We need our own radio-controlled rock crawler for the rental courses: a 1/8 scale four-wheel-drive chassis that takes the bodies we already have. Most drivers are beginners. They jam a wheel between two rocks and hold the throttle open, drive through puddles and mud, and roll the thing off ledges. We want 4,000 a year. Parts and assembly should stay under 240 euros each, without body, battery and transmitter.

The bodies are cut for a 360 mm wheelbase and 132 mm tyres, and we make their brackets ourselves. Body and battery add about 1 kg. Our batteries are two-cell, 7.4 V hard packs, up to 139 x 47 x 25.1 mm, with XT60 plugs. Staff must be able to change one in under a minute without tools. The storage bays are 620 mm long and 310 mm wide, wheels straight, and the bare chassis shouldn't weigh more than 4.1 kg. A motor or an axle has to come off at the counter with ordinary hand keys.

On the rocks I want 50 mm clear under the middle of each axle, a 45 degree climb, and at least 35 degrees of steering each way. Both wheels of an axle should stay on the ground when one stands 50 mm higher than the other. If a wheel hangs in the air, the others must keep pulling, yet the car shouldn't scrub its way round bends on the flat. Flat out on the rocks it should do no more than 6 km/h, so that people can place a wheel. Getting to the next section it should do at least 10. The driver picks all that from the transmitter.

**Design reasoning**

**What the course asks of the parts**

At the limits the loaded car weighs 4.1 + 1 = 5.1 kg, or 50 N. Three cases size it:
- Climb: 50 N x sin 45° x 0.066 m = 2.33 N m at the wheels together.
- Jam: one wedged wheel takes everything the drive can give.
- Steering on the spot: 25 N on the front axle.

**1. Clearance: gear down at the wheels**

A straight axle puts the differential at wheel height. Its case has a radius of 20.5 mm, so 66 - 20.5 = 45.5 mm stays clear, which misses 50. The tyres are given, so I lift the axle instead. A portal at each wheel, with 9 and 23 teeth of module 0.9, raises it by 14.4 mm and leaves 59.9 mm. It also divides the half shaft's torque by 2.56.

**2. Traction: differentials that lock on command**

Solid axles scrub on the flat, and an axle with an open differential stops pulling when a wheel lifts. Each axle gets a bevel differential with a dog collar on one half shaft. A spring engages the collar, and a small servo pulls it out 3 mm through a sheathed cable. The spring gives 81,500 x 0.35⁴ / (8 x 3.65³ x 8) = 0.39 N/mm, so 3.0 N when open. On a 9 mm horn that is 0.027 N m before cable friction, against 0.11 lasting. There is no centre differential: both propeller shafts sit on one output shaft. That saves parts, but front and rear wheels still scrub against each other in tight bends. That need is missed so far. Before release, a sprung dog clutch behind the gearbox must therefore free the rear propeller shaft, pulled out by the shift rod in high range. Only 0.6 mm lies between the gear case and the rear joint, so the clutch's room, a bearing for the freed joint and the force on the shift servo have still to be worked out; the model that follows lacks it.

**3. Two speeds in a lengthwise gearbox**

One fast ratio with a throttle limit would be simpler. At 24.7 to 1, though, the climb asks 2.33 / 24.7 = 0.094 N m of the motor, twice its lasting 0.045. So a dog ring selects one of two gear pairs:

| | Low | High |
|---|---|---|
| Motor to layshaft | 45/18 | 45/18 |
| Layshaft to output | 34/11 | 25/20 |
| Axle and portal | 34/11 x 23/9 | 34/11 x 23/9 |
| Overall | 61.0 | 24.7 |
| Speed at 12,000 rpm | 4.9 km/h | 12.1 km/h |

In low the climb needs 2.33 / 7.9 = 0.295 N m at the output shaft, against 0.35 lasting. That leaves 16% for losses in the gearbox and the axles. Four gear pairs at about 4% each use that up, so heat limits long climbs; for short ones the clutch below passes 0.77.

The motor is a brushed 550, chosen over a brushless one for price. Crosswise, it would need a bevel pair to turn the drive toward the axles. Lengthwise, the gearbox needs only spur gears.

**4. A clutch that gives first**

The motor stalls at 0.3 N m. In low that would put 7.2 N m into a front half shaft, whose joint has a 3.4 mm neck: 16 x 7,200 / (π x 3.4³) = 930 MPa of shear. Hardened 42CrMo4 breaks at about 800. A slipper clutch on the motor's shaft therefore slips at 45 N x (0.25 x 7.3 + 0.1 x 3.6 mm) = 0.1 N m. The neck then sees 310 MPa, and a wedged wheel 6.1 N m. At full lock the joint adds 2.4 x tan 40° = 2.0 N m of bending, or 520 MPa. Together that makes 750, against a yield of about 1,100.

At that moment the portal's teeth push with 6.1 / 0.01035 = 590 N. The stub axle's two bearings share it about equally. That is 295 N each, over the static rating of the smaller one, 5 x 11 x 4, at about 280. The portal pinion's outer bearing, 5 x 13 x 4, takes 590 x 16.5 / 22.5 = 433 N, against about 430. Stronger ones must replace both, and room for them be found.

**5. Frame: two plates and moulded crosspieces**

A moulded tub would save screws. Over 521 mm, however, damp glass-filled nylon has about a tenth of aluminium's stiffness. The rails are 4 mm 6061 plate, and one shape serves both sides. Skid plate, cross members, servo deck and battery tray tie them together. Fenders, trays and step bars screw on outside and can be replaced singly. The 232 mm track keeps the car 281 mm wide for the bays.

**6. Letting the axles move**

- Two lower links of 129 mm guide each axle. Two slanted upper links also hold the rear one sideways.
- In front a panhard rod does that. It runs almost parallel to the steering's drag link and is nearly as long (98 and 95 mm), so bumps steer the wheels little.
- The shocks stand 110 mm apart with 28 mm of stroke. An axle can tilt by atan(28/110) = 14.3°, which lets one wheel stand 57 mm above the other.
- The propeller shafts telescope on a 5 mm hexagon. Their ball joints bend up to 42°.

**7. Steering**

The tyre's middle lies 31 mm outside the kingpin, so turning on the spot asks up to 25 N x 31 mm = 0.78 N m. The servo's lasting 1.1 N m, through a 29 mm horn and 33 mm arm, gives 1.25 straight ahead and 1.0 at the weaker lock. The half shaft's joint lies on the kingpin axis. Its bend is the steering angle: 40° by the servo's end points, with solid stops at 42°.

**8. Battery, radio and water**

The pack lies in a tray of 141 x 50 mm under a hoop held by two spring clips. A foam pad takes up the height. The receiver sits in a box with a gasket, whose comb seals round the leads. Bearings are sealed, and servos and speed controller are bought waterproof. The motor's cooling windows are open; they need a mud guard, which isn't in the model yet. The controller gives the servos 6 V and 6 A.

**Making, at 4,000 a year**

- Axle, portal and gearbox housings, rims, trays and most frame crosspieces: injection-moulded PA6-GF30. Milled aluminium would cost more and weigh twice as much for the same volume. The axle housing serves both ends. Shapes need draft, even walls and few slides.
- Fenders: PP. Bumper: unfilled PA6, which bends before it breaks.
- Gears with dogs, grooves or bells: metal injection moulding, then case-hardening, so teeth and dogs come in one piece.
- Shafts: 42CrMo4, headed or turned, hardened, and ground where bearings sit.
- Rails and motor mount: laser-cut. Motor plate: die-cast, with its bearing seats machined.
- Links and shock rods: stainless bar, turned.
- Tyres: compression-moulded rubber, clamped by screwed bead rings.
- Bought: motor, servos, controller, bearings, rod ends, seals, clips, screws.

**Assembly and service**

1. Build gearbox, slipper and motor on the motor plate, and screw them to the skid plate.
2. Add rails, crosspieces, servo deck and battery tray.
3. Lay differential and lock collar in each axle housing, slide in the half shafts with their portals, add the lock fork and close the cover.
4. Hang the axles on their links; fit steering, controller, towers and shocks.
5. Add fenders, trays and the small servos. Lay the leads in the comb and close the receiver's lid.
6. Fit bumper and wheels.

The motor comes off forward after two screws and one set screw, which a key reaches through a plugged hole. An axle comes off once links, shocks and lock cable are free, as its propeller shaft pulls apart; the front one also needs its steering link and panhard rod undone.

**Check against the brief**

| Target | Verdict |
|---|---|
| 360 mm wheelbase, 132 mm tyres | Met |
| Bay 620 x 310 mm | Met: 560 x 281 |
| Mass 4.1 kg | Estimated 3.65; to be weighed |
| 50 mm under the axles' middle | Met: 59.9 |
| 45° climb | Torque enough for short climbs, not shown for lasting ones; losses, grip and motor heat to be tested |
| One wheel 50 mm higher | Met: 57 |
| Steering 35° | Met: 40 |
| Pull with a wheel in the air | Met by the locks |
| No scrub in bends on the flat | Partly missed: the wheels of an axle turn freely, but front and rear are tied together |
| 6 and 10 km/h | Low: 4.9 unloaded, 5.6 with a full pack (8.4 V); to be measured, and the throttle capped if a motor runs faster. High: met; at 10 the motor still gives 0.3 x (1 - 10/12.1) = 0.052 N m, or 19 N at the tyres, against about 5 for rolling |
| Choices from the transmitter | Met: a channel each for range, front lock and rear lock |
| Wheel jammed at full throttle | By calculation the clutch lasts until the controller cuts the drive after 2 s, and the half shafts' necks hold; two bearings in each portal and the axle housing must get stronger; joint pins, portal bearings, axle housing and duration to be tested |
| Puddles, mud and falls | To be tested, once the motor has its mud guard |
| Battery in a minute, no tools | Two clips and a plug; to be timed |
| Hand keys for motor and axle | Met: hexagon keys 1.5 and 2 mm, spanner 5.5 mm |
| 240 euros | Not costed; parts and assembly to be priced before release; served by the brushed motor, moulded nylon and shared axle housing |

Weak spots, of which the first and the last stay open:
- A slipping clutch turns about 0.1 N m x 840 rad/s = 84 W into heat inside a nylon case. It stands that only for seconds, and beginners hold on longer. So the speed controller is ordered with a cut-off: when the motor's current stays above 14 A for 2 s, the drive goes off for 30 s and until the throttle is let go. Slipping draws about 18 A, the motor's lasting torque about 9. In 2 s the clutch takes up 84 x 2 = 168 J. If the motor pinion's 17.4 g of steel took it all, they would warm by 168 / (17.4 x 0.46) = 21 K on average. The rubbing face gets hotter, and jams may follow each other, so both times have to be tested.
- The front kingpins' heads, beside the wheels, clear the ground by only 42 mm.
- The front axle has 9.6 mm of bump travel at ride height; I spend the rest on droop.
- In a jam I estimate 84 MPa in the axle housing, against 110 for damp nylon. That leaves too little for weld lines and repeated jams, so its walls must get thicker there. That needs a test.

design.py (build123d, millimetres) builds the pieces and their assembly, and ends with product, the parts list, where each made piece names the folder of its shop programs. Its other words: bodies: what moves as one, the first standing still; joins: how the copies of a body hold; joints: a tree, each at 0 in the pose drawn; stops: copies that meet at the end of a range; loops: pins that close a linkage; couples: gears, screws, belts and cables; rolls: how it runs on the floor; springs: their two ends; cables: drawn only; order: each copy with the way it comes from, and how far; show: about six seconds of the product at work; along: threaded on before the wire is fixed; yearly: how many are made in a year; spec: the ratings, loads, sizes and flows of such a product; drives: what moves each axis. Part 1 of 5:

FILE: design.py
"""1/8 scale four-wheel-drive rock crawler chassis: ladder frame, two-speed gearbox, portal axles with locking differentials.

x runs to the rear, y to the vehicle's right, z up. Pieces of the frame are drawn on the vehicle's datum, midway between the axles on the floor.
"""

from contextlib import contextmanager
from functools import cache
from math import acos, atan, atan2, cos, degrees, dist, hypot, pi, radians, sin, sqrt, tan

from build123d import *


# ---- moulding and fastening
DRAFT = 0.75
WALL = 2.2
PILOT = {2: 1.6, 2.5: 2.0, 3: 2.4}  # holes in which a screw forms its thread
CLEAR = {2: 2.2, 2.5: 2.7, 3: 3.2}
RAIL_PILOT, FOOT_HOLE = 7, 7.5  # depths of the holes that a rail's screws and a foot's screw enter
SIDES = (-1, 1)

# ---- running gear
WHEELBASE = 360
TYRE_R = 66
TYRE_W = 48
TRACK = 232
KINGPIN_Y = 85
STEER_LOCK = 42  # where a steering arm meets its yoke
SMALL_BEARING = (5, 10, 4)  # MR105, in the gearbox and the axle's ends
STUB_BEARING = (5, 11, 4)  # MR115, behind the portal gear
STRONG_BEARING = (5, 13, 4)  # 695, for the bevel pinion and in the portal cover
LARGE_BEARING = (10, 15, 4)  # 6700
BEARING_W = 4
SEAT_PRESS, LEAD_IN = 0.03, 0.3  # a moulded seat is so much tighter than its bearing, and has this chamfer; the motor plate's seats are bored H7
SHAFT_D = 5
SHAFT_FLAT = 1.8  # from the axis
END_PLAY = 0.25  # of a shaft between its bearings

# ---- portal: y from the kingpin outward, z from the half shaft
PORTAL_MODULE, PORTAL_TEETH, PORTAL_SHIFT = 0.9, (9, 23), 0.45
DROP = PORTAL_MODULE * sum(PORTAL_TEETH) / 2
AXLE_Z = TYRE_R + DROP
PORTAL_BACK, PORTAL_SPLIT, PORTAL_FACE = -2.5, 17, 27
PORTAL_R = (9.8, 14.6)  # round the pinion and round the wheel
PORTAL_GEAR_Y = (14, 21)
CUP_BEARING_Y, STUB_BEARING_Y, COVER_BEARING_Y = -1, 9, 21.5
PORTAL_SCREWS = [(s * x, z) for s in SIDES for x, z in ((11.6, -1), (12.4, -24))]
PORTAL_LUG = 4
KINGPIN_Z = (-31, 16)  # the knuckle's two faces
KINGPIN, KINGPIN_HOLE = (4, 5, 6), 7  # shoulder's diameter and length, thread's length
YOKE_ARM, YOKE_SPINE, YOKE_BORE, YOKE_LEG = 4.5, 6, 8.4, 13
STEER_ARM, STEER_ARM_Z = 33, (4, 8)
SOCKET_Y, SPIGOT, SPIGOT_SCREW_Z = (-25, -15), (13, 24), 8.5
SOCKET = (18, 29)
PANHARD_EAR = (-18, 21)
GEAR_PIN_Y, HEX_PIN_Y, HEX_FACE, STUB_END = 14.7, 28.8, 37, 46
HEX_AF, HEX_SOCKET, HEX_DRAFT = 12, 4.5, 0.5  # the usual wheel hexagon, and its depth in the rim

# ---- ball-and-barrel joints of the half shafts and propeller shafts
JOINT_BALL, JOINT_NECK, JOINT_BARREL, JOINT_PIN, JOINT_BEND = 7.4, 3.4, 3.5, 1.5, 42
CUP_D, CUP_BORE, CUP_LIP, CUP_CENTRE, CUP_PIN = 10, 7.6, 2, 13.5, 4.5
PIN_HOLE, PIN_L = JOINT_PIN + 0.05, 9.8  # the cross pin is a needle roller, DIN 5402
PROP_CUP_D, BAND_Z, BAND_T = 11, (CUP_CENTRE - 1.3, CUP_CENTRE + 1.3), 0.4  # a spring band in a groove shuts the cross pin in
SCREW_PIN, SCREW_PIN_HOLE = (2, 8, 3), 2.05  # diameter and length of the pin, length of its M3 thread
PROP_SLIDE, PROP_TUBE_D, PROP_SPIGOT, PROP_MOUTH = 4.75, 8, 42, 17  # the last two from the axle's joint
PROP_HEX, PROP_SOCKET, PROP_ENGAGED = 5, 14, 9  # the sliding hexagon: across flats, depth of its socket, length in it at rest

# ---- axle: x toward the middle of the vehicle, ring gear at +y, lock at -y
CROWN_MODULE, CROWN_TEETH, CROWN_SHIFT = 1, (11, 34), 0.3
DIFF_MODULE, DIFF_TEETH = 0.9, (10, 14)  # planet, side gear
CARRIER_R, CARRIER_Y, RING_BACK, DIFF_BEARING_Y = 11.3, 6.2, 8.8, 11.6
PLANET_BACK, PLANET_PIN, SIDE_HUB = 7.9, (3, 20), (7.5, 8.6)
RING_SCREWS = [(s * 8, t * 4.6) for s in SIDES for t in SIDES]
PINION_BEARING_X, PINION_END = (18.8, 25), 37.5
PINION_CUP_X = PINION_BEARING_X[1] + BEARING_W + END_PLAY
DOG_H, DOG_ANGLE = 2, 55
LOCK_Y, LOCK_STROKE, LOCK_ROOM, LOCK_PIN_Z, LOCK_CABLE_X = 18, 3, (17.2, 28.4), 11.5, -4.8
SHEATH_HOLE, SHEATH_SEAT, WIRE_HOLE = 2.6, -LOCK_ROOM[1] - 1.2, 1.3  # for the lock cables
FLANGE, GROOVE = 1.6, 2.6  # of the sliding collars
COVER_Y, COVER_LUG = (-35.5, 19.5), 4
COVER_SCREWS = [(15.2, 14), (15.2, -14), (-10, 17), (-20, -12.4)]
TUBE_D = 14
TRUSS_Z, TRUSS_T, TRUSS = 4.7, 2.6, [(11, 46), (12, 37), (17, 21)]  # two ribs bridge the cover's opening
GUSSET_Z, GUSSET_T = (5.5, 14), 4.4  # it leads the lock's case out onto the tube, past the corner of the cover's opening
LINK_X, LOWER_LINK_Z, MOUNT_Y = 18, -10.4, (45, 51)
UPPER_EAR, UPPER_EAR_W = (14, 23.5), 4

# ---- wheel: along its axis from the kingpin
WHEEL_MID = TRACK / 2 - KINGPIN_Y
RIM_R, BARREL_R, BEAD, RIM_HALF = 33, 30.5, 3, 22
SPOKES, SPOKE_FACE, HUB_FLOOR = 7, 46, 3
PITCHES, LUG_H, CARCASS = 40, 3.5, 2.2
BEAD_SCREWS, BEAD_SCREW_R, BEAD_RING_BORE, BEAD_SCREW_SINK = 5, 28, 25.7, 1.2
BEAD_SCREW_HOLE = 9.5  # depth of the rim's pilot holes, which end well past the screws' tips

# ---- links and shocks
BALL_D, BALL_W, EYE_D, EYE_W, ROD_END_L, ROD_THREAD = 7, 8, 10.5, 3, 17, 8
LINK_D = 5
LOWER_PIVOT = (36, 28, 93)
UPPER_LINK_L, UPPER_PIVOT_Z = 97, {-1: 104, 1: 113}  # front, rear
SHOCK_X, SHOCK_Y, SHOCK_TOP_Z = WHEELBASE / 2 - LINK_X, MOUNT_Y[1] + BALL_W / 2, {-1: 162, 1: 172}  # all four stand upright
SHOCK_LONG, SHOCK_STROKE = 100, 28
SHOCK_D, SHOCK_BORE, SHOCK_ROD_D = 14, 10, 4
SHOCK_PITCH, SHOCK_MINOR = 0.75, 13.2  # M14 x 0.75
CAP_Z, BODY_Z, COLLAR_Z = (7, 17), (9.8, 52), (19, 22)  # from the upper eye
PISTON_STOP, PISTON_T, SHOCK_THREAD_Z = 43, 2.5, 11.5
SPRING_D, SPRING_WIRE, SPRING_COILS, SPRING_FREE = 17.6, 1.1, {-1: 8, 1: 9}, 63
DAMPER_D, DAMPER_L = 13, 36

# ---- gearbox
MOTOR_Z, MOTOR_D, MOTOR_L = 134, 36, 66
FIRST_MODULE, FIRST_TEETH = 0.6, (18, 45)
BOX_MODULE, LOW_TEETH, HIGH_TEETH, LOW_SHIFT = 0.8, (11, 34), (20, 25), 0.4
LAY_Z = MOTOR_Z - FIRST_MODULE * sum(FIRST_TEETH) / 2
OUT_Z = LAY_Z - BOX_MODULE * sum(LOW_TEETH) / 2
PLATE_X, CASE_END, CAP_END = (-61, -54), -8, 12
MOTOR_X, MOTOR_MOUNT_T, MOTOR_MOUNT_FOOT = PLATE_X[0] - 0.3, 3, 124.5  # the motor's face, and the mount that comes off with it
MOTOR_MOUNT_SCREWS = [(s * 23.3, MOTOR_Z) for s in SIDES]
SLIP_TORQUE = 0.1
SLIPPER_R, SLIPPER_PAD_X = (5.4, 9), (-20, -19)
SLIPPER_SPRING = (8, 1.1, 10)  # across, wire, fitted length
SLIPPER_COILS, SLIPPER_SQUEEZE, SLIPPER_HOLE = 5, 5, 11  # 9 N/mm; a socket reaches the nut through the cap
FIRST_X, HIGH_X, LOW_X, REAR_BEARING_X = (-48.5, -43.5), (-43, -37), (-20, -14), -13.5
LAY_SEAT = (6.5, 2.55)  # diameter, and the flat from the axis
SPLINE_MODULE, SPLINE_TEETH, SPLINE_PLAY = 0.5, 18, 0.4  # under the dog ring; the play is a profile shift
SHIFT_STROKE, SHIFT_ROD, SHIFT_BOSS_X = 5, (11, 127), -22
DOG_RING_W = LOW_X[0] - HIGH_X[1] - SHIFT_STROKE - 2 * (DOG_H + 0.2)
DOG_RING_X = LOW_X[0] - DOG_H - 0.2 - DOG_RING_W / 2
SHIFT_BALL = (0, 38, 136)  # the link slants toward the dog ring
HOOD, HOOD_X = [(11, 149), (45.5, 144.5, 2.5), (45.5, 129, 2.5), (11, 129)], (-34, CASE_END - 0.5)  # the flat housing beside the barrel
CASE_R, CASE_HALF = 20, 17.1
CASE_SCREWS = [(s * 21.5, z) for s in SIDES for z in (103, 121)]
CASE_PEGS = [(s * 16.1, 112) for s in SIDES]
MOTOR_PITCH, MOTOR_TURN = 25, 20  # 550 motor: 13 pilot, two M3 on 25
MOTOR_SCREWS = [(s * MOTOR_PITCH / 2 * cos(radians(MOTOR_TURN)), MOTOR_Z + s * MOTOR_PITCH / 2 * sin(radians(MOTOR_TURN))) for s in SIDES]
CAP_SCREWS = MOTOR_SCREWS
CASE_FOOT = (-16, 13.5)
EAR_Y, EAR_Z = 30, (114, 124)
OUT_CUP_X = {-1: PLATE_X[0] - 0.6, 1: CASE_END + 0.6}

# ---- frame
RAIL_IN, RAIL_T, RAIL_HOLE = 36, 4, 3.4
RAIL_OUT = RAIL_IN + RAIL_T
TAB = 2.5  # of the trays and fenders, against the rail
TOWER_H, TOWER_T, TOWER_PITCH = 38, 5, 30
SKID_Z, SKID_L, SKID_SCREW = (77, 80), 41, (0, 93)
CROSS_ROD = (-232, 123)
CROSS_MEMBERS = [(-262, 106), (242, 121.5)]
CROSS_PITCH, CROSS_H, BUMPER_TAB_Y = 9, 8, 20
BLOCK_SCREW, BLOCK_TAP, BLOCK_HOLE = (sum(PLATE_X) / 2, 102), 6.8, 7.8
TRAY_X, TRAY_Y, TRAY_Z, RAMP_X, RAMP_Z = (-82, 92), 96, 110, (55, 76), 130
TRAY_SCREWS_X, TRAY_SCREW_Z = (-46, 14, 46), 104.5
STEP_X, STEP_Y, STEP_Z, STEP_ARMS_X, STEP_SCREW_Y = (-104, 105), (114, 126), 98, (-66, 42), 86
FENDER_T, FENDER_Y, FENDER_LEAN = 1.8, 113, 29
FRONT_FENDER_TOP, REAR_FENDER_TOP, FENDER_CREASE_Y = 167, 175, 76
FRONT_FENDER_TAB, REAR_FENDER_TAB = (-246, 115), (224, 121)
FRONT_FENDER_SCREW, REAR_FENDER_SCREWS = (-74, 62), [(84, 58), (84, 86)]
BUMPER_X, BUMPER_Z = (-286, -273), (98, 122)
HOOP_TOP, HOOP_FOOT_Y, HOOP_D = (-306, 33, 158), 57, 6.5
SHACKLE_PIN, SHACKLE_EAR, HOOP_SCREW_Z = (-292.5, 113), 6, 104
BATTERY_X, BATTERY_Y, BATTERY_Z = (15, 160), 27, (126, 138, 153)  # takes a two-cell hard pack, 139 x 47 x 25.1 at the most
BATTERY_ROOM, BATTERY_PAD = 26.2, (44, 9, 3)  # under the hoop, and the foam that presses the pack down
BATTERY_POST, BATTERY_SCREW, STRAP_X, BAND_X = (23, 13), (120, 134), (37, 50), (62, 86)
CLIP_AT, CLIP_WIRE, CLIP_LUG, CLIP_SPREAD = (30.3, 134.5), 1.2, 3.8, 4.2  # the hoop's pins are spring clips
FRONT_BRACE_TOP = 189

# ---- servos and electronics
SERVO_AT, SERVO_HORN = (-197, -10, 129), 29
SERVO_HOLES = [(SERVO_AT[1] + y, SERVO_AT[2] + z) for y in (-14.65, 34.85) for z in (-5, 5)]  # standard servo, 49.5 x 10
DECK_Z, DECK_X, DECK_SCREWS_X = 143, (-211, -168), (-190, -SHOCK_X - TOWER_PITCH / 2)
PANHARD_PIVOT = (-30, 109)
MINI_CASE, MINI_AXIS, MINI_HOLES, MINI_UP, MINI_DOWN = (28, 13), 6.5, (-24.5, 9.5), 7, 19
LOCK_SERVO_X, LOCK_SERVO_Y, LOCK_HORN = {-1: -32, 1: 6.5}, -66, 9
LOCK_SERVO_Z = TRAY_Z + WALL + 9
SHIFT_SERVO, SHIFT_HORN = (42, 66, 131.4), 14
RADIO_X, RADIO_Y, RADIO_TOP, RADIO_STEP = (-53, 12), (55, 95), 136, (-44, 132.5)  # the lid steps down over the leads
BOARD, BOARD_Z, BOARD_HOLES, BOARD_RESTS = (50, 33, 1.6), 121, [(-19.5, 13), (0, -12.5)], [(-19.5, -12.5), (21, 0)]
HEADER_AT, CHANNELS, HEADER_PITCH = (-1, 2), 6, 2.54
FEED_AT, FEED_PITCH = (-6.5, -11.6), 3.96  # the 6 V supply's own socket, JST VH
CONTROLLER_AT, CONTROLLER = (-185, -2), (32, 38, 18)


# ================================================================ features


def place(axis, u, v, w):
    """The point at u, v across an axis and w along it. Across x lie y and z, across y lie x and z, across z lie x and y."""
    return Vector({"x": (w, u, v), "y": (u, w, v), "z": (u, v, w)}[axis])


def rect(u0, u1, v0, v1, r=0):
    return [(u0, v0, r), (u1, v0, r), (u1, v1, r), (u0, v1, r)]


def disc(u, v, d):
    return [(u, v, d / 2)]


def hexagon(af):
    return [(af / sqrt(3) * cos(a := radians(60 * k)), af / sqrt(3) * sin(a)) for k in range(6)]


def both(half):
    """An outline that is symmetric about u = 0, from one half of it."""
    return [*half, *((-c[0], *c[1:]) for c in reversed(half))]


def across(half):
    """An outline that is symmetric about v = 0, from one half of it."""
    return [*half, *((c[0], -c[1], *c[2:]) for c in reversed(half))]


def egg(top, low, drop):
    """The outline round two circles: radius top at the origin, radius low drop below it."""
    lean = acos((low - top) / drop)
    return both([(top * tan(lean / 2), top, top), (low / tan(lean / 2), -drop - low, low)])


def outline(axis, corners, w, inset=0):
    """A closed sketch line through corners (u, v, radius), moved inward by inset. One corner alone is a circle."""
    if len(corners) == 1:
        (u, v, r), = corners
        return Wire.make_circle(r - inset, Plane(place(axis, u, v, w), x_dir=place(axis, 1, 0, 0), z_dir=place(axis, 0, 0, 1)))
    points = [complex(*c[:2]) for c in corners]
    hand = 1 if sum((a.conjugate() * b).imag for a, b in zip(points, points[1:] + points[:1])) > 0 else -1
    arcs = []
    for before, p, after, corner in zip(points[-1:] + points[:-1], points, points[1:] + points[:1], corners):
        a, b = (p - before) / abs(p - before), (after - p) / abs(after - p)
        turn = atan2((b / a).imag, (b / a).real)
        p += inset * hand * 1j * (a + b) / (1 + cos(turn))
        r = corner[2] - inset * (1 if turn * hand > 0 else -1) if len(corner) > 2 and corner[2] else 0
        reach = r * tan(abs(turn) / 2)
        crown = p + (b - a) / abs(b - a) * r * (1 / cos(turn / 2) - 1) if r else p
        arcs.append([place(axis, q.real, q.imag, w) for q in (p - a * reach, crown, p + b * reach)])
    edges = []
    for arc, following in zip(arcs, arcs[1:] + arcs[:1]):
        if (arc[0] - arc[2]).length > 1e-5:
            edges.append(Edge.make_three_point_arc(*arc))
        if (arc[2] - following[0]).length > 1e-5:
            edges.append(Edge.make_line(arc[2], following[0]))
    return Wire(edges)


def prism(axis, corners, span, inset=0):
    return Solid.extrude(Face(outline(axis, corners, span[0], inset)), place(axis, 0, 0, span[1] - span[0]))


def drafted(axis, corners, span, parting=None, neutral=None, draft=DRAFT, inset=0):
    """An outline extruded along an axis over span. It narrows away from the parting (the span's start) and has its size at neutral."""
    lo, hi = sorted(span)
    parting = min(max(span[0] if parting is None else parting, lo), hi)
    inset -= 0 if neutral is None else abs(neutral - parting) * tan(radians(draft))
    halves = []
    for end in {lo, hi} - {parting}:
        straight, way = prism(axis, corners, (parting, end), inset), place(axis, 0, 0, end - parting).normalized()
        walls = [face for face in straight.faces() if abs(face.normal_at().dot(way)) < 0.5]
        halves.append(straight.draft(walls, Plane(place(axis, 0, 0, parting), z_dir=way), draft))
    return halves[0].fuse(halves[1], glue=True) if halves[1:] else halves[0]


def pad(axis, corners, span, **draft):
    add(drafted(axis, corners, span, **draft))


def pocket(axis, corners, span, **draft):
    add(drafted(axis, corners, span, **draft), mode=Mode.SUBTRACT)


def slab(axis, corners, span, mode=Mode.ADD):
    add(prism(axis, corners, span), mode=mode)


def bosses(axis, centres, d, span, **draft):
    add([drafted(axis, disc(u, v, d), span, **draft) for u, v in centres])


def holes(axis, centres, d, span):
    add([prism(axis, disc(u, v, d), span) for u, v in centres], mode=Mode.SUBTRACT)


def deep_holes(axis, centres, d, span):
    """Cored holes that narrow from the span's start and have their size half way down."""
    add([drafted(axis, disc(u, v, d), span, neutral=sum(span) / 2) for u, v in centres], mode=Mode.SUBTRACT)


def funnel(axis, u, v, d, mouth, floor, size=LEAD_IN):
    """The chamfer at the mouth of a hole of diameter d."""
    return Solid.make_cone(d / 2 + size, d / 2, size, Plane(place(axis, u, v, mouth), z_dir=place(axis, 0, 0, floor - mouth)))


def seats(axis, centres, bearing_size, mouth, floor):
    """Moulded seats, into which bearings are pressed down to the floor."""
    d = bearing_size[1] - SEAT_PRESS
    holes(axis, centres, d, (mouth, floor))
    add([funnel(axis, u, v, d, mouth, floor) for u, v in centres], mode=Mode.SUBTRACT)


def spin(profile, axis="z", mode=Mode.ADD):
    """Revolves a half section of (radius, place along the axis, corner radius) about y or z."""
    revolve(Face(outline("y" if axis == "z" else "z", profile, 0)), Axis.Z if axis == "z" else Axis.Y, mode=mode)


def shaft(profile):
    """Revolves a turned outside, given from one end to the other, about z."""
    spin([(0, profile[0][1]), *profile, (0, profile[-1][1])])


def flat(at, span, sides=(1,)):
    """A flat on the +x side of a shaft, or on both."""
    for s in sides:
        slab("z", rect(s * at, s * (at + 5), -5, 5), span, Mode.SUBTRACT)


def keyed_bore(d, at, span, sides=(1,), lead=0):
    """A bore for a shaft of diameter d with its flats at that distance. The span's end is led in so deep."""
    bore = prism("z", disc(0, 0, d + 0.1), span).cut(*(prism("z", rect(s * (at + 0.05), s * d, -d, d), span) for s in sides))
    add(bore, mode=Mode.SUBTRACT)
    if lead:
        add(funnel("z", 0, 0, 2 * at, span[1], span[0], lead), mode=Mode.SUBTRACT)


def dogs(inner, outer, span, phase=0):
    """Three dogs on a face."""
    for k in range(3):
        add(Solid.revolve(Face(outline("y", rect(inner, outer, *span), 0)), DOG_ANGLE, Axis.Z).rotate(Axis.Z, phase + 120 * k - DOG_ANGLE / 2))


def flank(module, teeth, shift, backlash, addendum=1.0):
    """Root, start, middle and tip of a 20 degree involute flank, as (radius, angle from the middle of the tooth)."""
    pressure, pitch = radians(20), module * teeth / 2
    base, root, tip = pitch * cos(pressure), pitch + module * (shift - 1.25), pitch + module * (shift + addendum)
    half = (pi / 2 + 2 * shift * tan(pressure) - backlash / module) / teeth + tan(pressure) - pressure
    start = max(base, root + 0.2 * module)
    return [(r, half - tan(a := acos(min(base / r, 1))) + a) for r in (root, start, (start + tip) / 2, tip)]


def gear(module, teeth, span, shift=0, phase=0, addendum=1.0, mode=Mode.ADD):
    """A spur gear along z, with a tooth at the angle phase."""
    side, edges = flank(module, teeth, shift, 0.1 * module, addendum), []
    for k in range(teeth):
        at = lambda r, a: Vector(r, 0, span[0]).rotate(Axis.Z, phase + 360 * k / teeth + degrees(a))
        up, down = [at(r, -a) for r, a in side], [at(r, a) for r, a in reversed(side)]
        edges += [Edge.make_line(*up[:2]), Edge.make_three_point_arc(*up[1:]), Edge.make_line(up[3], down[0]), Edge.make_three_point_arc(*down[:3]),
                  Edge.make_line(*down[2:]), Edge.make_line(down[3], at(side[0][0], 2 * pi / teeth - side[0][1]))]
    extrude(Face(Wire(edges)), span[1] - span[0], dir=(0, 0, 1), mode=mode)


def bevel(module, teeth, mate, face, back, shift=0, phase=0):
    """A straight bevel gear along z with its apex at the origin, its back at z = back and a tooth at the angle phase."""
    cone, length = atan(teeth / mate), module * hypot(teeth, mate) / 2
    virtual = module * teeth / 2 / cos(cone)
    side = flank(module, teeth / cos(cone), shift, 0.12 * module, 1.1)
    root, tip = (cone + atan((r - virtual) / length) for r in (side[0][0], virtual + module * (shift + 0.9)))
    toe, rim = length - face, length * sin(tip) / cos(tip - cone)
    spin([(0, toe * cos(root)), (toe * sin(root) - 0.3, toe * cos(root)), (toe * sin(tip), toe * cos(tip)), (rim, rim / tan(tip)), (rim, back), (0, back)])
    pitch_line = Vector(sin(cone), 0, cos(cone))

    def ray(r, a, reach):
        lean = cone + atan((r - virtual) / length)
        way = Vector(sin(lean), 0, cos(lean)).rotate(Axis.Z, degrees(a))
        return way * (reach / way.dot(pitch_line))

    def space(reach):
        left, right = ([ray(r, s * (pi / teeth - a / cos(cone)), reach) for r, a in side] for s in SIDES)
        return Wire([Edge.make_line(*left[:2]), Edge.make_three_point_arc(*left[1:]), Edge.make_three_point_arc(left[3], ray(side[3][0], 0, reach), right[3]),
                     Edge.make_three_point_arc(*right[:0:-1]), Edge.make_line(right[1], right[0]), Edge.make_line(right[0], left[0])])

    gap = Solid.make_loft([space(toe * 0.9), space(hypot(rim, back) + 0.5)], ruled=True)
    add([gap.rotate(Axis.Z, phase + 360 * (k + 0.5) / teeth) for k in range(teeth)], mode=Mode.SUBTRACT)


def mirrored(piece, plane=Plane.XZ):
    with BuildPart() as other:
        add(mirror(piece, plane, mode=Mode.PRIVATE))
    return other.part


# ================================================================ portals

CHAMBER = egg(PORTAL_R[0] - 2, PORTAL_R[1] - 2, DROP)
YOKE_BACK = SOCKET_Y[1] + 3.5
ARM_ROOT = [(-8, PORTAL_BACK), (-16, -3.6)]
SPIGOT_SCREWS = [(sum(SOCKET_Y) / 2, s * SPIGOT_SCREW_Z) for s in SIDES]


def portal_cup():
    """What the knuckles and the rear portal cases share: gear chamber, two bearing seats, four screw bosses."""
    span = (PORTAL_BACK, PORTAL_SPLIT)
    pad("y", egg(*PORTAL_R, DROP), span, parting=0)
    bosses("y", PORTAL_SCREWS, 6, span, parting=0)
    pocket("y", CHAMBER, (PORTAL_SPLIT, 0))
    bosses("y", [(0, 0)], 18.6, (0, CUP_BEARING_Y + BEARING_W))
    add(drafted("y", disc(0, -DROP, 15), (0, STUB_BEARING_Y + BEARING_W)) - drafted("y", disc(0, 0, 15.9), (PORTAL_SPLIT, CUP_BEARING_Y + BEARING_W)))
    seats("y", [(0, 0)], LARGE_BEARING, CUP_BEARING_Y + BEARING_W, CUP_BEARING_Y)
    holes("y", [(0, 0)], 13.4, (PORTAL_BACK, 0))
    seats("y", [(0, -DROP)], STUB_BEARING, STUB_BEARING_Y + BEARING_W, STUB_BEARING_Y)
    pocket("y", disc(0, -DROP, 9.4), (STUB_BEARING_Y, 0))
    deep_holes("y", PORTAL_SCREWS, PILOT[2.5], (PORTAL_SPLIT, PORTAL_SPLIT - 11))


def socket_room():
    """It has 0.1 of play a side, and a chamfer at its mouth."""
    (x, z), lead = (size / 2 + 0.1 for size in SPIGOT), 0.7
    mouth = drafted("y", rect(-x - lead, x + lead, -z - lead, z + lead, 0.3 + lead), (SOCKET_Y[0], SOCKET_Y[0] + lead), draft=45)
    return drafted("y", rect(-x, x, -z, z, 0.3), SOCKET_Y, neutral=SOCKET_Y[1]) + mouth


def socket():
    """The pocket that takes the axle's rectangular end, with its two cross screws."""
    add(socket_room(), mode=Mode.SUBTRACT)
    holes("x", SPIGOT_SCREWS, CLEAR[3], (-SOCKET[0], SOCKET[0]))


@cache
def make_right_knuckle():
    low, high = KINGPIN_Z
    with BuildPart() as knuckle:
        portal_cup()
        pad("y", rect(-3.3, 3.3, 8.6, high, 1), (-4, 4), parting=0)
        pad("y", rect(-3.3, 3.3, low, -DROP - 6, 1), (-4, 4), parting=0)
        arm = drafted("y", rect(-STEER_ARM - 5, -8.5, *STEER_ARM_Z), (-5, 9), parting=0)
        add(arm & prism("z", [(-STEER_ARM - 3.8, -3.6, 3.5), (-STEER_ARM - 3.8, 3.6, 3.5), (-22, 3.6, 12), (-8, 7), *ARM_ROOT], (0, 12)))
        pad("y", [(-STEER_ARM + 8, STEER_ARM_Z[0] + 1), (-9, STEER_ARM_Z[0] + 1), (-11.5, -4)], (-1.5, 1.5), parting=0)
        holes("z", [(0, 0)], PILOT[3], (high - KINGPIN_HOLE, high))
        holes("z", [(0, 0)], PILOT[3], (low, low + KINGPIN_HOLE))
        holes("z", [(-STEER_ARM, 0)], CLEAR[3], STEER_ARM_Z)
    return knuckle.part


@cache
def make_left_knuckle():
    return mirrored(make_right_knuckle())


@cache
def make_rear_portal_case():
    with BuildPart() as case:
        pad("y", rect(-SOCKET[0] / 2, SOCKET[0] / 2, -SOCKET[1] / 2, SOCKET[1] / 2, 3), (0, SOCKET_Y[0]), neutral=SPIGOT_SCREWS[0][0])
        portal_cup()
        socket()
        pocket("y", rect(-5.5, 5.5, -10.8, 10.8, 2), (SOCKET_Y[1], PORTAL_BACK))
    return case.part


@cache
def make_portal_cover():
    floor, shafts = COVER_BEARING_Y, [(0, 0), (0, -DROP)]
    inside = egg(PORTAL_R[0] - 2.95, PORTAL_R[1] - 3.2, DROP)
    with BuildPart() as cover:
        pad("y", egg(PORTAL_R[0] - 0.2, PORTAL_R[1] - 0.2, DROP), (PORTAL_SPLIT, floor + WALL))
        bosses("y", shafts, STRONG_BEARING[1] + 4.4, (PORTAL_SPLIT, PORTAL_FACE), draft=2)
        for angle in (-45, 0, 45, 135, 180, 225, 270):
            add(prism("y", rect(7.5, 13, -0.7, 0.7), (floor, floor + WALL + 1.6)).rotate(Axis.Y, -angle).translate((0, 0, -DROP)))
        bosses("y", PORTAL_SCREWS, 5.6, (PORTAL_SPLIT, PORTAL_SPLIT + PORTAL_LUG))
        add(prism("y", CHAMBER, (PORTAL_SPLIT - 1.5, PORTAL_SPLIT), 0.1))
        pocket("y", inside, (PORTAL_SPLIT - 1.5, floor))
        seats("y", shafts, STRONG_BEARING, floor, floor + BEARING_W)
        holes("y", shafts, 11, (floor, floor + BEARING_W + 0.3))
        holes("y", shafts[1:], 8, (floor, PORTAL_FACE))
        holes("y", PORTAL_SCREWS, CLEAR[2.5], (PORTAL_SPLIT, PORTAL_FACE))
        holes("y", PORTAL_SCREWS, 5, (PORTAL_SPLIT + PORTAL_LUG, PORTAL_FACE))
    return cover.part


@cache
def make_steering_yoke():
    low, high = KINGPIN_Z[0] - 0.2, KINGPIN_Z[1] + 0.2
    back = YOKE_BACK
    with BuildPart() as yoke:
        pad("x", rect(SOCKET_Y[0], back, -SOCKET[1] / 2, SOCKET[1] / 2), (-SOCKET[0] / 2, SOCKET[0] / 2), parting=0)
        for s in SIDES:  # the faces that stop the steering arm, before the half shaft's joint binds
            add(prism("z", [(s * x, y) for x, y in (*ARM_ROOT, (-16, 2), (-8, 2))], (-20, 20)).rotate(Axis.Z, s * STEER_LOCK), mode=Mode.SUBTRACT)
        arm = [(5, high + YOKE_ARM), (back - YOKE_SPINE, high + YOKE_ARM), (back - YOKE_SPINE, 14), (back, 14), (back, high, 1.5), (5, high)]
        add(drafted("x", arm, (-4.5, 4.5), parting=0) & prism("z", [(-4.5, -20), (4.5, -20), (4.5, 4.5, 4.5), (-4.5, 4.5, 4.5)], (-50, 50)))
        half = YOKE_LEG / 2
        leg = [(SOCKET_Y[0] + 0.5, -14), (back - 7.5, low - YOKE_ARM, 7), (5, low - YOKE_ARM), (5, low), (back, low, 4.5), (back, -14)]
        add(drafted("x", leg, (-half, half), parting=0) & prism("z", [(-half, -30), (half, -30), (half, 4.5, half - 0.1), (-half, 4.5, half - 0.1)], (-50, 50)))
        for s in SIDES:  # the leg is an I section with a cross rib
            pocket("x", [(-21.4, -16, 0.6), (-20, -21.5, 0.6), (back - 2.6, -23, 0.6), (back - 2.6, -16, 0.6)], (s * half, s * 1.6))
            pocket("x", [(-19.4, -23.8, 0.6), (-17.2, -32.2, 0.6), (back - 1, -32.2, 0.6), (back - 2.6, -28.5, 2), (back - 2.6, -25.2, 0.6)], (s * half, s * 1.6))
        pad("x", [(PANHARD_EAR[0] - 4, 14), (PANHARD_EAR[0] - 4, PANHARD_EAR[1] + 4, 3.9), (PANHARD_EAR[0] + 4, PANHARD_EAR[1] + 4, 3.9), (PANHARD_EAR[0] + 4, 14)], (-4.5, 4.5), parting=0)
        socket()
        holes("y", [(0, 0)], YOKE_BORE, (SOCKET_Y[1], back))
        for s in SIDES:
            pocket("x", rect(PANHARD_EAR[0] - 2, back - 2, 14.6, 17.6, 0.5), (s * 4.5, s * 1.4))
        holes("x", [PANHARD_EAR], PILOT[3], (-5, 5))
        holes("z", [(0, 0)], KINGPIN[0] + 0.1, (-50, 50))
    return yoke.part


def cup_mouth(centre, way):
    """The hollow of a joint's cup, which opens toward -way."""
    r = CUP_BORE / 2
    return [(0, centre - way * CUP_LIP), (r + 0.5, centre - way * CUP_LIP), (r, centre - way * (CUP_LIP - 0.5)), (r, centre + way * 2.2), (0, centre + way * (2.2 + r / tan(radians(59))))]


PORTAL_PINION_TIP = PORTAL_MODULE * (PORTAL_TEETH[0] / 2 + PORTAL_SHIFT + 0.9)
PORTAL_PINION = [(CUP_D / 2 - 0.2, -CUP_LIP), (CUP_D / 2, 0.2 - CUP_LIP), (CUP_D / 2, CUP_BEARING_Y + BEARING_W), (5.5, CUP_BEARING_Y + BEARING_W), (5.5, 5.8), (3.2, 5.8), (3.2, COVER_BEARING_Y - END_PLAY),
                 (SHAFT_D / 2, COVER_BEARING_Y - END_PLAY), (SHAFT_D / 2, COVER_BEARING_Y + 3.7), (SHAFT_D / 2 - 0.3, COVER_BEARING_Y + BEARING_W)]


@cache
def make_portal_pinion():
    with BuildPart() as pinion:
        shaft(PORTAL_PINION)
        gear(PORTAL_MODULE, PORTAL_TEETH[0], PORTAL_GEAR_Y, PORTAL_SHIFT, addendum=0.9)
        spin(cup_mouth(0, 1), mode=Mode.SUBTRACT)
        holes("y", [(0, 0)], PIN_HOLE, (-6, 6))
    return pinion.part


@cache
def make_portal_gear():
    start, end = STUB_BEARING_Y + BEARING_W + 0.1, COVER_BEARING_Y - END_PLAY
    with BuildPart() as wheel:
        gear(PORTAL_MODULE, PORTAL_TEETH[1], PORTAL_GEAR_Y, -PORTAL_SHIFT)
        slab("z", disc(0, 0, 6.6), (start, end))
        spin([(4.4, PORTAL_GEAR_Y[1]), (4.8, PORTAL_GEAR_Y[1] - 3), (6.4, PORTAL_GEAR_Y[1] - 3), (6.8, PORTAL_GEAR_Y[1])], mode=Mode.SUBTRACT)
        holes("z", [(0, 0)], SHAFT_D + 0.1, (start, end))
        slab("z", rect(-1.05, 1.05, -5.1, 5.1), (start, GEAR_PIN_Y + 1), Mode.SUBTRACT)
    return wheel.part


STUB = [(2.2, STUB_BEARING_Y), (SHAFT_D / 2, STUB_BEARING_Y + 0.3), (SHAFT_D / 2, HEX_FACE - 0.8), (1.8, HEX_FACE - 0.1), (1.8, HEX_FACE + 0.6), (2, HEX_FACE + 0.8), (2, STUB_END - 0.5), (1.5, STUB_END)]


@cache
def make_stub_axle():
    with BuildPart() as stub:
        shaft(STUB)
        holes("y", [(0, GEAR_PIN_Y), (0, HEX_PIN_Y)], 2.05, (-3, 3))
    return stub.part


@cache
def make_wheel_hexagon():
    start = COVER_BEARING_Y + BEARING_W
    with BuildPart() as hexagon:
        pad("z", [(HEX_AF / sqrt(3) * cos(a := radians(30 + 60 * k)), HEX_AF / sqrt(3) * sin(a), 0.4) for k in range(6)], (PORTAL_FACE + 0.5, HEX_FACE), neutral=HEX_FACE - HEX_SOCKET, draft=HEX_DRAFT)
        slab("z", disc(0, 0, 6.6), (start, PORTAL_FACE + 0.5))
        pocket("z", disc(0, 0, SHAFT_D + 0.1), (start, HEX_FACE), neutral=HEX_FACE)
        pocket("z", rect(-1.05, 1.05, -5.1, 5.1), (start, HEX_PIN_Y + 1), neutral=HEX_PIN_Y + 1, draft=1)
    return hexagon.part


# ================================================================ half shafts and propeller shafts

HALF_SHAFT_END, HALF_SHAFT_FLAT = 2 - KINGPIN_Y, 28 - KINGPIN_Y
BALL_TIP, BALL_NECK = 3.2, sqrt(JOINT_BALL**2 - JOINT_NECK**2) / 2
SLOT_FLOOR = [(y, -1.1 - abs(y) * tan(radians(JOINT_BEND))) for y in (6, 0, -6)]  # a ridge, along which the pin lies at full bend
BALL_SHANK = [(JOINT_NECK / 2, -BALL_NECK), (JOINT_NECK / 2, -6)]


def ball_head(shank):
    """A shaft that ends in a ball at the origin, bored for the barrel and slotted for the pin. The shank runs from the neck toward -z."""
    r = JOINT_BALL / 2
    with BuildPart() as head:
        with BuildSketch(Plane.XZ):
            with BuildLine():
                tip = (sqrt(r**2 - BALL_TIP**2), BALL_TIP)
                ThreePointArc(tip, (r, 0), BALL_SHANK[0])
                Polyline(*BALL_SHANK, *shank, (0, shank[-1][1]), (0, BALL_TIP), tip)
            make_face()
        revolve(axis=Axis.Z)
        holes("x", [(0, 0)], JOINT_BARREL, (-r - 1, r + 1))
        slab("x", [*SLOT_FLOOR, (-6, r), (6, r)], (-JOINT_PIN / 2 - 0.1, JOINT_PIN / 2 + 0.1), Mode.SUBTRACT)
    return head.part


HALF_SHAFT_SHANK = [(SHAFT_D / 2, -8), (SHAFT_D / 2, HALF_SHAFT_END + 0.4), (SHAFT_D / 2 - 0.4, HALF_SHAFT_END)]
REAR_HALF_SHAFT = [*HALF_SHAFT_SHANK[:0:-1], (SHAFT_D / 2, -4), (JOINT_BALL / 2, -2.5), (JOINT_BALL / 2, 1.6), (JOINT_BALL / 2 - 0.5, 2.1)]


@cache
def make_front_half_shaft():
    with BuildPart() as half:
        add(ball_head(HALF_SHAFT_SHANK))
        flat(SHAFT_FLAT, (HALF_SHAFT_END, HALF_SHAFT_FLAT), SIDES)
    return half.part


@cache
def make_rear_half_shaft():
    with BuildPart() as half:
        shaft(REAR_HALF_SHAFT)
        flat(SHAFT_FLAT, (HALF_SHAFT_END, HALF_SHAFT_FLAT), SIDES)
        holes("y", [(0, 0)], JOINT_PIN + 0.1, (-5, 5))
    return half.part


BARREL = [(1.4, -3.2), (JOINT_BARREL / 2 - 0.06, -2.9), (JOINT_BARREL / 2 - 0.06, 2.9), (1.4, 3.2)]


@cache
def make_joint_barrel():
    with BuildPart() as barrel:
        shaft(BARREL)
        holes("y", [(0, 0)], JOINT_PIN + 0.1, (-3, 3))
    return barrel.part


CUP = [(PROP_CUP_D / 2 - 0.5, 0), (PROP_CUP_D / 2, 0.5), (PROP_CUP_D / 2, CUP_CENTRE + CUP_LIP - 0.2), (PROP_CUP_D / 2 - 0.2, CUP_CENTRE + CUP_LIP)]


@cache
def make_joint_cup():
    with BuildPart() as cup:
        shaft(CUP)
        spin(cup_mouth(CUP_CENTRE, -1), mode=Mode.SUBTRACT)
        holes("z", [(0, 0)], SHAFT_D + 0.1, (0, CUP_CENTRE))
        spin(rect(CUP_D / 2, PROP_CUP_D, *BAND_Z), mode=Mode.SUBTRACT)
        holes("y", [(0, CUP_CENTRE)], PIN_HOLE, (-6, 6))
        holes("y", [(0, CUP_PIN)], SCREW_PIN_HOLE, (-6, 6))
        holes("y", [(0, CUP_PIN)], 3, (0, 6))
    return cup.part


def prop_ends(end):
    """The centres of a propeller shaft's two joints: at the gearbox and at the axle."""
    return Vector(OUT_CUP_X[end] + end * CUP_CENTRE, 0, OUT_Z), Vector(end * (WHEELBASE / 2 - PINION_CUP_X - CUP_CENTRE), 0, AXLE_Z)


def prop_sleeve(end):
    """The mouth of a propeller shaft's sleeve and the floor of its bore, from its ball."""
    length = dist(*prop_ends(end))
    return round(length - PROP_MOUTH, 1), round(length - PROP_SPIGOT - PROP_SLIDE - 1.5, 1)


PROP_HEX_END, PROP_TAIL = -PROP_MOUTH - PROP_ENGAGED, SHAFT_D / 2 - 0.06  # the round tail leads the hexagon in, and steadies it
PROP_CORNER = (PROP_HEX - 0.1) / sqrt(3)
PROP_SPIGOT_SHANK = [(PROP_CORNER, -8), (PROP_CORNER, PROP_HEX_END + 0.5), (PROP_TAIL, PROP_HEX_END), (PROP_TAIL, 0.5 - PROP_SPIGOT), (SHAFT_D / 2 - 0.5, -PROP_SPIGOT)]


def sleeve_shank(end):
    length = prop_sleeve(end)[0]
    return [(PROP_TUBE_D / 2, -11), (PROP_TUBE_D / 2, 0.5 - length), (PROP_TUBE_D / 2 - 0.5, -length)]


@cache
def make_propeller_spigot():
    with BuildPart() as spigot:
        add(ball_head(PROP_SPIGOT_SHANK))
        add(prism("z", disc(0, 0, 10), (PROP_HEX_END, -6)) - prism("z", hexagon(PROP_HEX - 0.1), (PROP_HEX_END, -6)), mode=Mode.SUBTRACT)
    return spigot.part


def propeller_sleeve(end):
    length, floor = prop_sleeve(end)
    with BuildPart() as sleeve:
        add(ball_head(sleeve_shank(end)))
        spin([(0, -length), (SHAFT_D / 2 + 0.6, -length), (SHAFT_D / 2, 0.6 - length), (SHAFT_D / 2, -floor), (0, 1.5 - floor)], mode=Mode.SUBTRACT)
        slab("z", hexagon(PROP_HEX + 0.02), (-length, PROP_SOCKET - length), Mode.SUBTRACT)
    return sleeve.part


@cache
def make_front_propeller_sleeve():
    return propeller_sleeve(-1)


@cache
def make_rear_propeller_sleeve():
    return propeller_sleeve(1)


# ================================================================ differential and lock

JOURNAL_END = DIFF_BEARING_Y + BEARING_W + 0.2
PINION_BACK = PINION_BEARING_X[0] - 1
PIN_SLOT = (PLANET_PIN[0] / 2 + 0.05, PLANET_PIN[1] / 2 + 0.15)  # half its width and half its length


@cache
def make_bevel_pinion():
    with BuildPart() as pinion:
        bevel(CROWN_MODULE, *CROWN_TEETH, 5, PINION_BACK, CROWN_SHIFT, phase=90)
        shaft([(3.3, PINION_BACK), (3.3, PINION_BEARING_X[0]), (SHAFT_D / 2, PINION_BEARING_X[0]), (SHAFT_D / 2, PINION_END - 0.4), (SHAFT_D / 2 - 0.4, PINION_END)])
        pocket("z", disc(0, 0, 3), (11, PINION_BACK - 1), draft=3)
        holes("y", [(0, PINION_CUP_X + CUP_PIN)], SCREW_PIN_HOLE, (-3, 3))
    return pinion.part


def journal(start):
    """The hollow end of the carrier or the ring gear, on which a bearing sits."""
    r = LARGE_BEARING[0] / 2
    shaft([(6.2, start), (5.7, DIFF_BEARING_Y), (r, DIFF_BEARING_Y), (r, JOURNAL_END - 0.3), (r - 0.3, JOURNAL_END)])
    holes("z", [(0, 0)], SIDE_HUB[0] + 0.1, (0, SIDE_HUB[1] + 0.2))
    holes("z", [(0, 0)], SHAFT_D + 0.1, (0, JOURNAL_END))
    add(funnel("z", 0, 0, SHAFT_D + 0.1, JOURNAL_END, 0), mode=Mode.SUBTRACT)


@cache
def make_ring_gear():
    with BuildPart() as ring:
        bevel(CROWN_MODULE, *CROWN_TEETH[::-1], 5, RING_BACK, -CROWN_SHIFT, phase=180 / CROWN_TEETH[1])
        holes("z", [(0, 0)], 2 * CARRIER_R + 0.3, (0, CARRIER_Y))
        journal(RING_BACK)
        for s in SIDES:  # prongs that shut the planets' pin in the carrier's slots
            pad("z", rect(0.2 - PIN_SLOT[0], PIN_SLOT[0] - 0.2, s * (PLANET_BACK + 0.35), s * (PIN_SLOT[1] - 0.1)), (CARRIER_Y, PIN_SLOT[0] + 0.05))
        holes("z", RING_SCREWS, CLEAR[2], (0, RING_BACK))
    return ring.part


CARRIER_TAP = 6.4


def carrier_moulding():
    back = CARRIER_Y + WALL
    with BuildPart() as carrier:
        pad("z", disc(0, 0, 2 * CARRIER_R), (-CARRIER_Y, back))
        pocket("z", disc(0, 0, 14.8), (-CARRIER_Y, CARRIER_Y))
        pocket("z", rect(-5.7, 5.7, -PLANET_BACK - 0.15, PLANET_BACK + 0.15, 0.3), (-CARRIER_Y, CARRIER_Y), neutral=0)
        half, reach = PIN_SLOT
        seat = prism("y", both([(half + 0.1, -CARRIER_Y), (half, 0), (half, half, half)]), (-reach - 1, reach + 1))
        add(seat & drafted("z", rect(-3, 3, -reach, reach), (-CARRIER_Y, 3), neutral=half), mode=Mode.SUBTRACT)
        journal(back)
        dogs(SHAFT_D / 2 + 0.05 + LEAD_IN, LARGE_BEARING[0] / 2 - 0.3, (JOURNAL_END, JOURNAL_END + DOG_H))
    return carrier.part


@cache
def make_differential_carrier():
    with BuildPart() as carrier:
        add(carrier_moulding())
        holes("z", RING_SCREWS, 2, (-CARRIER_Y, CARRIER_TAP - CARRIER_Y))
        holes("z", RING_SCREWS, 1.6, (-CARRIER_Y, CARRIER_TAP + 1.4 - CARRIER_Y))
    return carrier.part


@cache
def make_side_gear():
    with BuildPart() as side:
        bevel(DIFF_MODULE, *DIFF_TEETH[::-1], 2.6, CARRIER_Y - 0.1, phase=180 / DIFF_TEETH[1])
        slab("z", disc(0, 0, SIDE_HUB[0] - 0.1), (CARRIER_Y - 0.1, SIDE_HUB[1]))
        keyed_bore(SHAFT_D, SHAFT_FLAT, (0, SIDE_HUB[1]), SIDES, 0.9)
    return side.part


@cache
def make_planet_gear():
    with BuildPart() as planet:
        bevel(DIFF_MODULE, *DIFF_TEETH, 2.6, PLANET_BACK)
        holes("z", [(0, 0)], PLANET_PIN[0] + 0.1, (0, PLANET_BACK))
    return planet.part


def grooved(outer, neck, width):
    """A collar about z = 0 with a groove for a fork."""
    shaft([(outer, -width / 2), (outer, -GROOVE / 2), (neck, -GROOVE / 2), (neck, GROOVE / 2), (outer, GROOVE / 2), (outer, width / 2)])


LOCK_GROOVE = LOCK_Y + FLANGE + GROOVE / 2
LOCK_NECK, DOG_NECK = 4.2, 7
LOCK_ROD, LOCK_ROD_Y = (2, 18), 12.4  # pressed into the fork, it slides in the housing at both ends

LOCK_SEAT = (4.3, 1.5)  # across and deep: the spring's pocket in the fork's hub
NIPPLE = (2.5, 2)  # on the lock wire's end, behind the fork
NIPPLE_Y = LOCK_GROOVE - GROOVE / 2 + 0.1 - NIPPLE[1]


@cache
def make_lock_collar():
    half = FLANGE + GROOVE / 2
    with BuildPart() as collar:
        grooved(6.5, LOCK_NECK, 2 * half)
        dogs(SHAFT_D / 2 + 0.05, LARGE_BEARING[0] / 2, (-half - DOG_H, -half), phase=60)
        keyed_bore(SHAFT_D, SHAFT_FLAT, (-half, half), SIDES, 1.3)
    return collar.part


@cache
def make_lock_fork():
    """It opens toward the housing, and goes onto the collar from the cover's side."""
    r, half = LOCK_NECK + 0.15, GROOVE / 2 - 0.1
    with BuildPart() as fork:
        slab("z", [(2.6, LOCK_PIN_Z), (-6.4, LOCK_PIN_Z), (-6.4, -6.4, 6.4), (2, -6.4, 0.8), (2, -r, 0.8), (-r, -r, r), (-r, r, r), (2.6, r, 1.2)], (-half, half))
        bosses("z", [(0, LOCK_PIN_Z)], 5.6, (LOCK_ROOM[0] - LOCK_GROOVE, half), parting=-half)
        bosses("z", [(LOCK_CABLE_X, LOCK_PIN_Z)], 3.6, (-half, LOCK_ROOM[1] - LOCK_GROOVE - LOCK_STROKE - 0.1))
        pocket("z", disc(0, LOCK_PIN_Z, LOCK_SEAT[0]), (half, half - LOCK_SEAT[1]), neutral=half - LOCK_SEAT[1])
        holes("z", [(0, LOCK_PIN_Z)], LOCK_ROD[0] - 0.02, (-10, 10))
        holes("z", [(LOCK_CABLE_X, LOCK_PIN_Z)], WIRE_HOLE, (-10, 10))
    return fork.part


# ================================================================ axle housing

AXLE_END = KINGPIN_Y + SOCKET_Y[1]
LOCK_PIN_Y = (-LOCK_ROD_Y - LOCK_ROD[1] - LOCK_STROKE - 0.3, 0.3 - LOCK_ROD_Y)
LOCK_END = -LOCK_ROOM[1] - 4


@cache
def pumpkin():
    """The outside of the differential's case, before it is parted into housing and cover."""
    with BuildPart() as case:
        spin([(0, COVER_Y[1]), (TUBE_D / 2, COVER_Y[1]), (9.8, 18, 1), (10.6, 15, 1), (17.4, 12.8, 3), (20.5, 10.4, 2), (20.5, -2, 6), (14.2, -12), (10, -17, 3), (10, LOCK_END + 1.5, 1), (TUBE_D / 2, LOCK_END - 0.5), (TUBE_D / 2, COVER_Y[0]), (0, COVER_Y[0])], "y")
        pad("x", rect(LOCK_END, LOCK_PIN_Y[1] + 0.5, 0, LOCK_PIN_Z + 5.4, 3), (-9.6, 9.6), parting=0)
        pad("x", rect(COVER_Y[0] + 0.3, LOCK_END + 2, 4, LOCK_PIN_Z + 2.8, 1), (-2.8, 2.8), parting=0)
        for s in SIDES:
            pocket("x", rect(-15.6, -13.4, 9.4, 14.6, 0.5), (s * 12, s * 2.8))
        bosses("x", COVER_SCREWS, 6, (-COVER_LUG, 10), parting=0)
    return case.part


def differential_room():
    seat, lip, far = (LARGE_BEARING[1] - SEAT_PRESS) / 2, 6.5, DIFF_BEARING_Y + BEARING_W + END_PLAY / 2
    spin([(0, far + 1.6), (3.5, far + 1.6), (lip, far + 1), (lip, far), (seat, far), (seat, DIFF_BEARING_Y), (12.2, 11.2), (16.6, 9.9), (18.3, 9), (18.3, -1.3, 4), (12.2, -10.4), (seat, -DIFF_BEARING_Y),
          (seat, -far), (lip, -far), (lip, -LOCK_ROOM[0]), (7.1, -LOCK_ROOM[0] - 0.3), (7.1, -LOCK_ROOM[1] + 1), (0, -LOCK_ROOM[1])], "y", Mode.SUBTRACT)  # it cradles the collar while the half shaft is out
    pocket("x", rect(-LOCK_ROOM[1], -LOCK_ROOM[0] + 0.05, 0, LOCK_PIN_Z + 3.3, 0.3), (-7.5, 7.5), parting=0)
    holes("y", [(0, LOCK_PIN_Z)], LOCK_ROD[0] + 0.2, LOCK_PIN_Y)
    holes("y", [(0, 0)], 6.4, COVER_Y)


def tube_bore(s):
    """The way of a half shaft through a tube, and the seat of the bearing at its end."""
    start, d = COVER_Y[s > 0], SMALL_BEARING[1] - SEAT_PRESS
    return [drafted("y", disc(0, 0, 6.4), (s * AXLE_END, start), neutral=start), prism("y", disc(0, 0, d), (s * (AXLE_END - BEARING_W), s * AXLE_END)), funnel("y", 0, 0, d, s * AXLE_END, 0)]


@cache
def make_axle_housing():
    x, z, (foot, top) = LINK_X, LOWER_LINK_Z, GUSSET_Z
    opening = drafted("x", rect(COVER_Y[0] - 0.1, COVER_Y[1] + 0.1, -30, 30), (-10, 0), neutral=0)
    gusset = [(LOCK_END + 1, foot), (LOCK_END + 1, top), (COVER_Y[0] - 2, top, 3), (-MOUNT_Y[1], foot)]
    with BuildPart() as housing:
        add(pumpkin())
        slab("x", rect(*COVER_Y, -30, 30), (-30, 0), Mode.SUBTRACT)
        add(drafted("x", gusset, (-GUSSET_T / 2, GUSSET_T / 2), parting=0) - opening)
        for s, start in zip(SIDES, COVER_Y):
            tube = prism("y", disc(0, 0, TUBE_D), (start, s * (AXLE_END - 11)))
            add(tube - opening)
            pad("x", rect(*sorted((s * (AXLE_END - 12), s * AXLE_END)), -SPIGOT[1] / 2, SPIGOT[1] / 2), (-SPIGOT[0] / 2, SPIGOT[0] / 2), parting=0)
            plate = drafted("x", rect(*sorted(s * y for y in MOUNT_Y), -20, 20), (0, 30), neutral=x)
            add(plate & prism("y", [(0, 6.5), (x + 3.8, 3.8, 3.8), (x + 3.8, z - 3.8, 3.8), (0, z - 4.2)], (-60, 60)))
            inner = MOUNT_Y[0] - BALL_W
            plate = drafted("x", rect(*sorted((s * inner, s * (inner - 5.5))), -20, 20), (0, 30), neutral=x)
            add(plate & prism("y", [(0, 3), (8, 0), (x + 3.8, z + 3.4, 3), (x + 3.8, z - 3.8, 3.8), (0, z - 4.2)], (-60, 60)))
        plate = drafted("x", rect(-UPPER_EAR_W / 2, UPPER_EAR_W / 2, 0, 40), (0, 30), neutral=UPPER_EAR[0])
        add(plate & prism("y", [(0, 19), (0, UPPER_EAR[1] + 4.4), (UPPER_EAR[0] + 4, UPPER_EAR[1] + 4, 4), (UPPER_EAR[0] + 4.4, 6), (10, 6)], (-9, 9)))
        bosses("x", [(0, 0)], 18.6, (10, PINION_BEARING_X[0] + 2))
        bosses("x", [(0, 0)], STRONG_BEARING[1] + 4.6, (10, PINION_BEARING_X[1] + BEARING_W))
        for s in SIDES:
            rib = drafted("x", rect(-50, 50, s * TRUSS_Z - TRUSS_T / 2, s * TRUSS_Z + TRUSS_T / 2), (0, 20), neutral=10)
            add(rib & prism("z", across([(2, TRUSS[0][1]), *TRUSS]), (-10, 10)))
        differential_room()
        pocket("x", disc(0, 0, 14.6), (0, PINION_BEARING_X[0] - 0.4))
        holes("x", [(0, 0)], 11, (0, 30))
        seats("x", [(0, 0)], STRONG_BEARING, PINION_BEARING_X[0] - 0.4, PINION_BEARING_X[0] + BEARING_W)
        seats("x", [(0, 0)], STRONG_BEARING, PINION_BEARING_X[1] + BEARING_W, PINION_BEARING_X[1])
        for s in SIDES:
            add(tube_bore(s), mode=Mode.SUBTRACT)
            for t in SIDES:
                for way in SIDES:
                    pocket("x", rect(*sorted((s * (AXLE_END - 10.6), s * (AXLE_END - 7.6))), *sorted((t * 4.8, t * 10.2)), 0.4), (way * 7, way * 1.5))
            pocket("x", rect(*sorted((s * 33.2, s * 35.4)), -13, -7.4, 0.4), (0, x - 6))
            pocket("x", rect(*sorted((s * 33, s * 35.6)), -3.1, 3.1, 0.4), (x, 5.2), neutral=10)
            holes("x", [(s * (KINGPIN_Y + y), z) for y, z in SPIGOT_SCREWS], PILOT[3], (-7, 7))
            for low, high in ((-8, -3.05), (3.05, 9)):
                pocket("x", rect(*sorted((s * (MOUNT_Y[0] + 2), s * (MOUNT_Y[1] - 2))), low, high, 0.4), (25, 4.8), neutral=10)
            pocket("x", rect(*sorted((s * (MOUNT_Y[0] + 2), s * (MOUNT_Y[1] - 2))), -12.8, -9.4, 0.4), (0, x - 6))
            holes("y", [(x, 0)], PILOT[3], (s * (MOUNT_Y[0] - 1), s * (MOUNT_Y[1] + 1)))
            holes("y", [(x, LOWER_LINK_Z)], CLEAR[3], (s * (MOUNT_Y[0] - 1), s * (MOUNT_Y[1] + 1)))
            holes("y", [(x, LOWER_LINK_Z)], PILOT[3], (s * 30, s * MOUNT_Y[0]))
        holes("y", [UPPER_EAR], CLEAR[3], (-4, 4))
        deep_holes("x", COVER_SCREWS, PILOT[2.5], (0, 9))
    return housing.part


@cache
def make_axle_cover():
    with BuildPart() as cover:
        add(pumpkin())
        slab("x", rect(-50, 50, -30, 30), (0, 30), Mode.SUBTRACT)
        differential_room()
        holes("y", [(LOCK_CABLE_X, LOCK_PIN_Z)], SHEATH_HOLE, (COVER_Y[0], SHEATH_SEAT))
        holes("y", [(LOCK_CABLE_X, LOCK_PIN_Z)], WIRE_HOLE, (COVER_Y[0], -LOCK_ROOM[1] + 1))
        holes("x", COVER_SCREWS, CLEAR[2.5], (-30, 0))
        add([drafted("x", disc(y, z, 4.9), (-30, -COVER_LUG), neutral=-COVER_LUG) for y, z in COVER_SCREWS], mode=Mode.SUBTRACT)
    return cover.part


# ================================================================ wheels

BEAD_SEAT = RIM_HALF - 2  # from the wheel's middle to the face that clamps a bead
BEAD_SCREW_PLACES = [(BEAD_SCREW_R * cos(a := 2 * pi * k / BEAD_SCREWS), BEAD_SCREW_R * sin(a)) for k in range(BEAD_SCREWS)]
CARCASS_R = TYRE_R - LUG_H
RIM_WEB = [(BARREL_R - 2.7, SPOKE_FACE - WHEEL_MID - 3.4), (9, SPOKE_FACE - WHEEL_MID - 5.6)]  # the back of the spokes


TYRE_OUTSIDE = [(BARREL_R + 0.2, BEAD_SEAT), (RIM_R + 0.4, BEAD_SEAT), (RIM_R + 0.6, RIM_HALF), (41, TYRE_W / 2 - 0.3, 25), (47.4, TYRE_W / 2 - 0.3), (47.4, TYRE_W / 2 + 0.3), (48.4, TYRE_W / 2 + 0.3),
                (48.4, TYRE_W / 2 - 0.6), (55.4, 21.8), (59.4, 18.8), (CARCASS_R - 0.6, 14), (CARCASS_R, 4)]
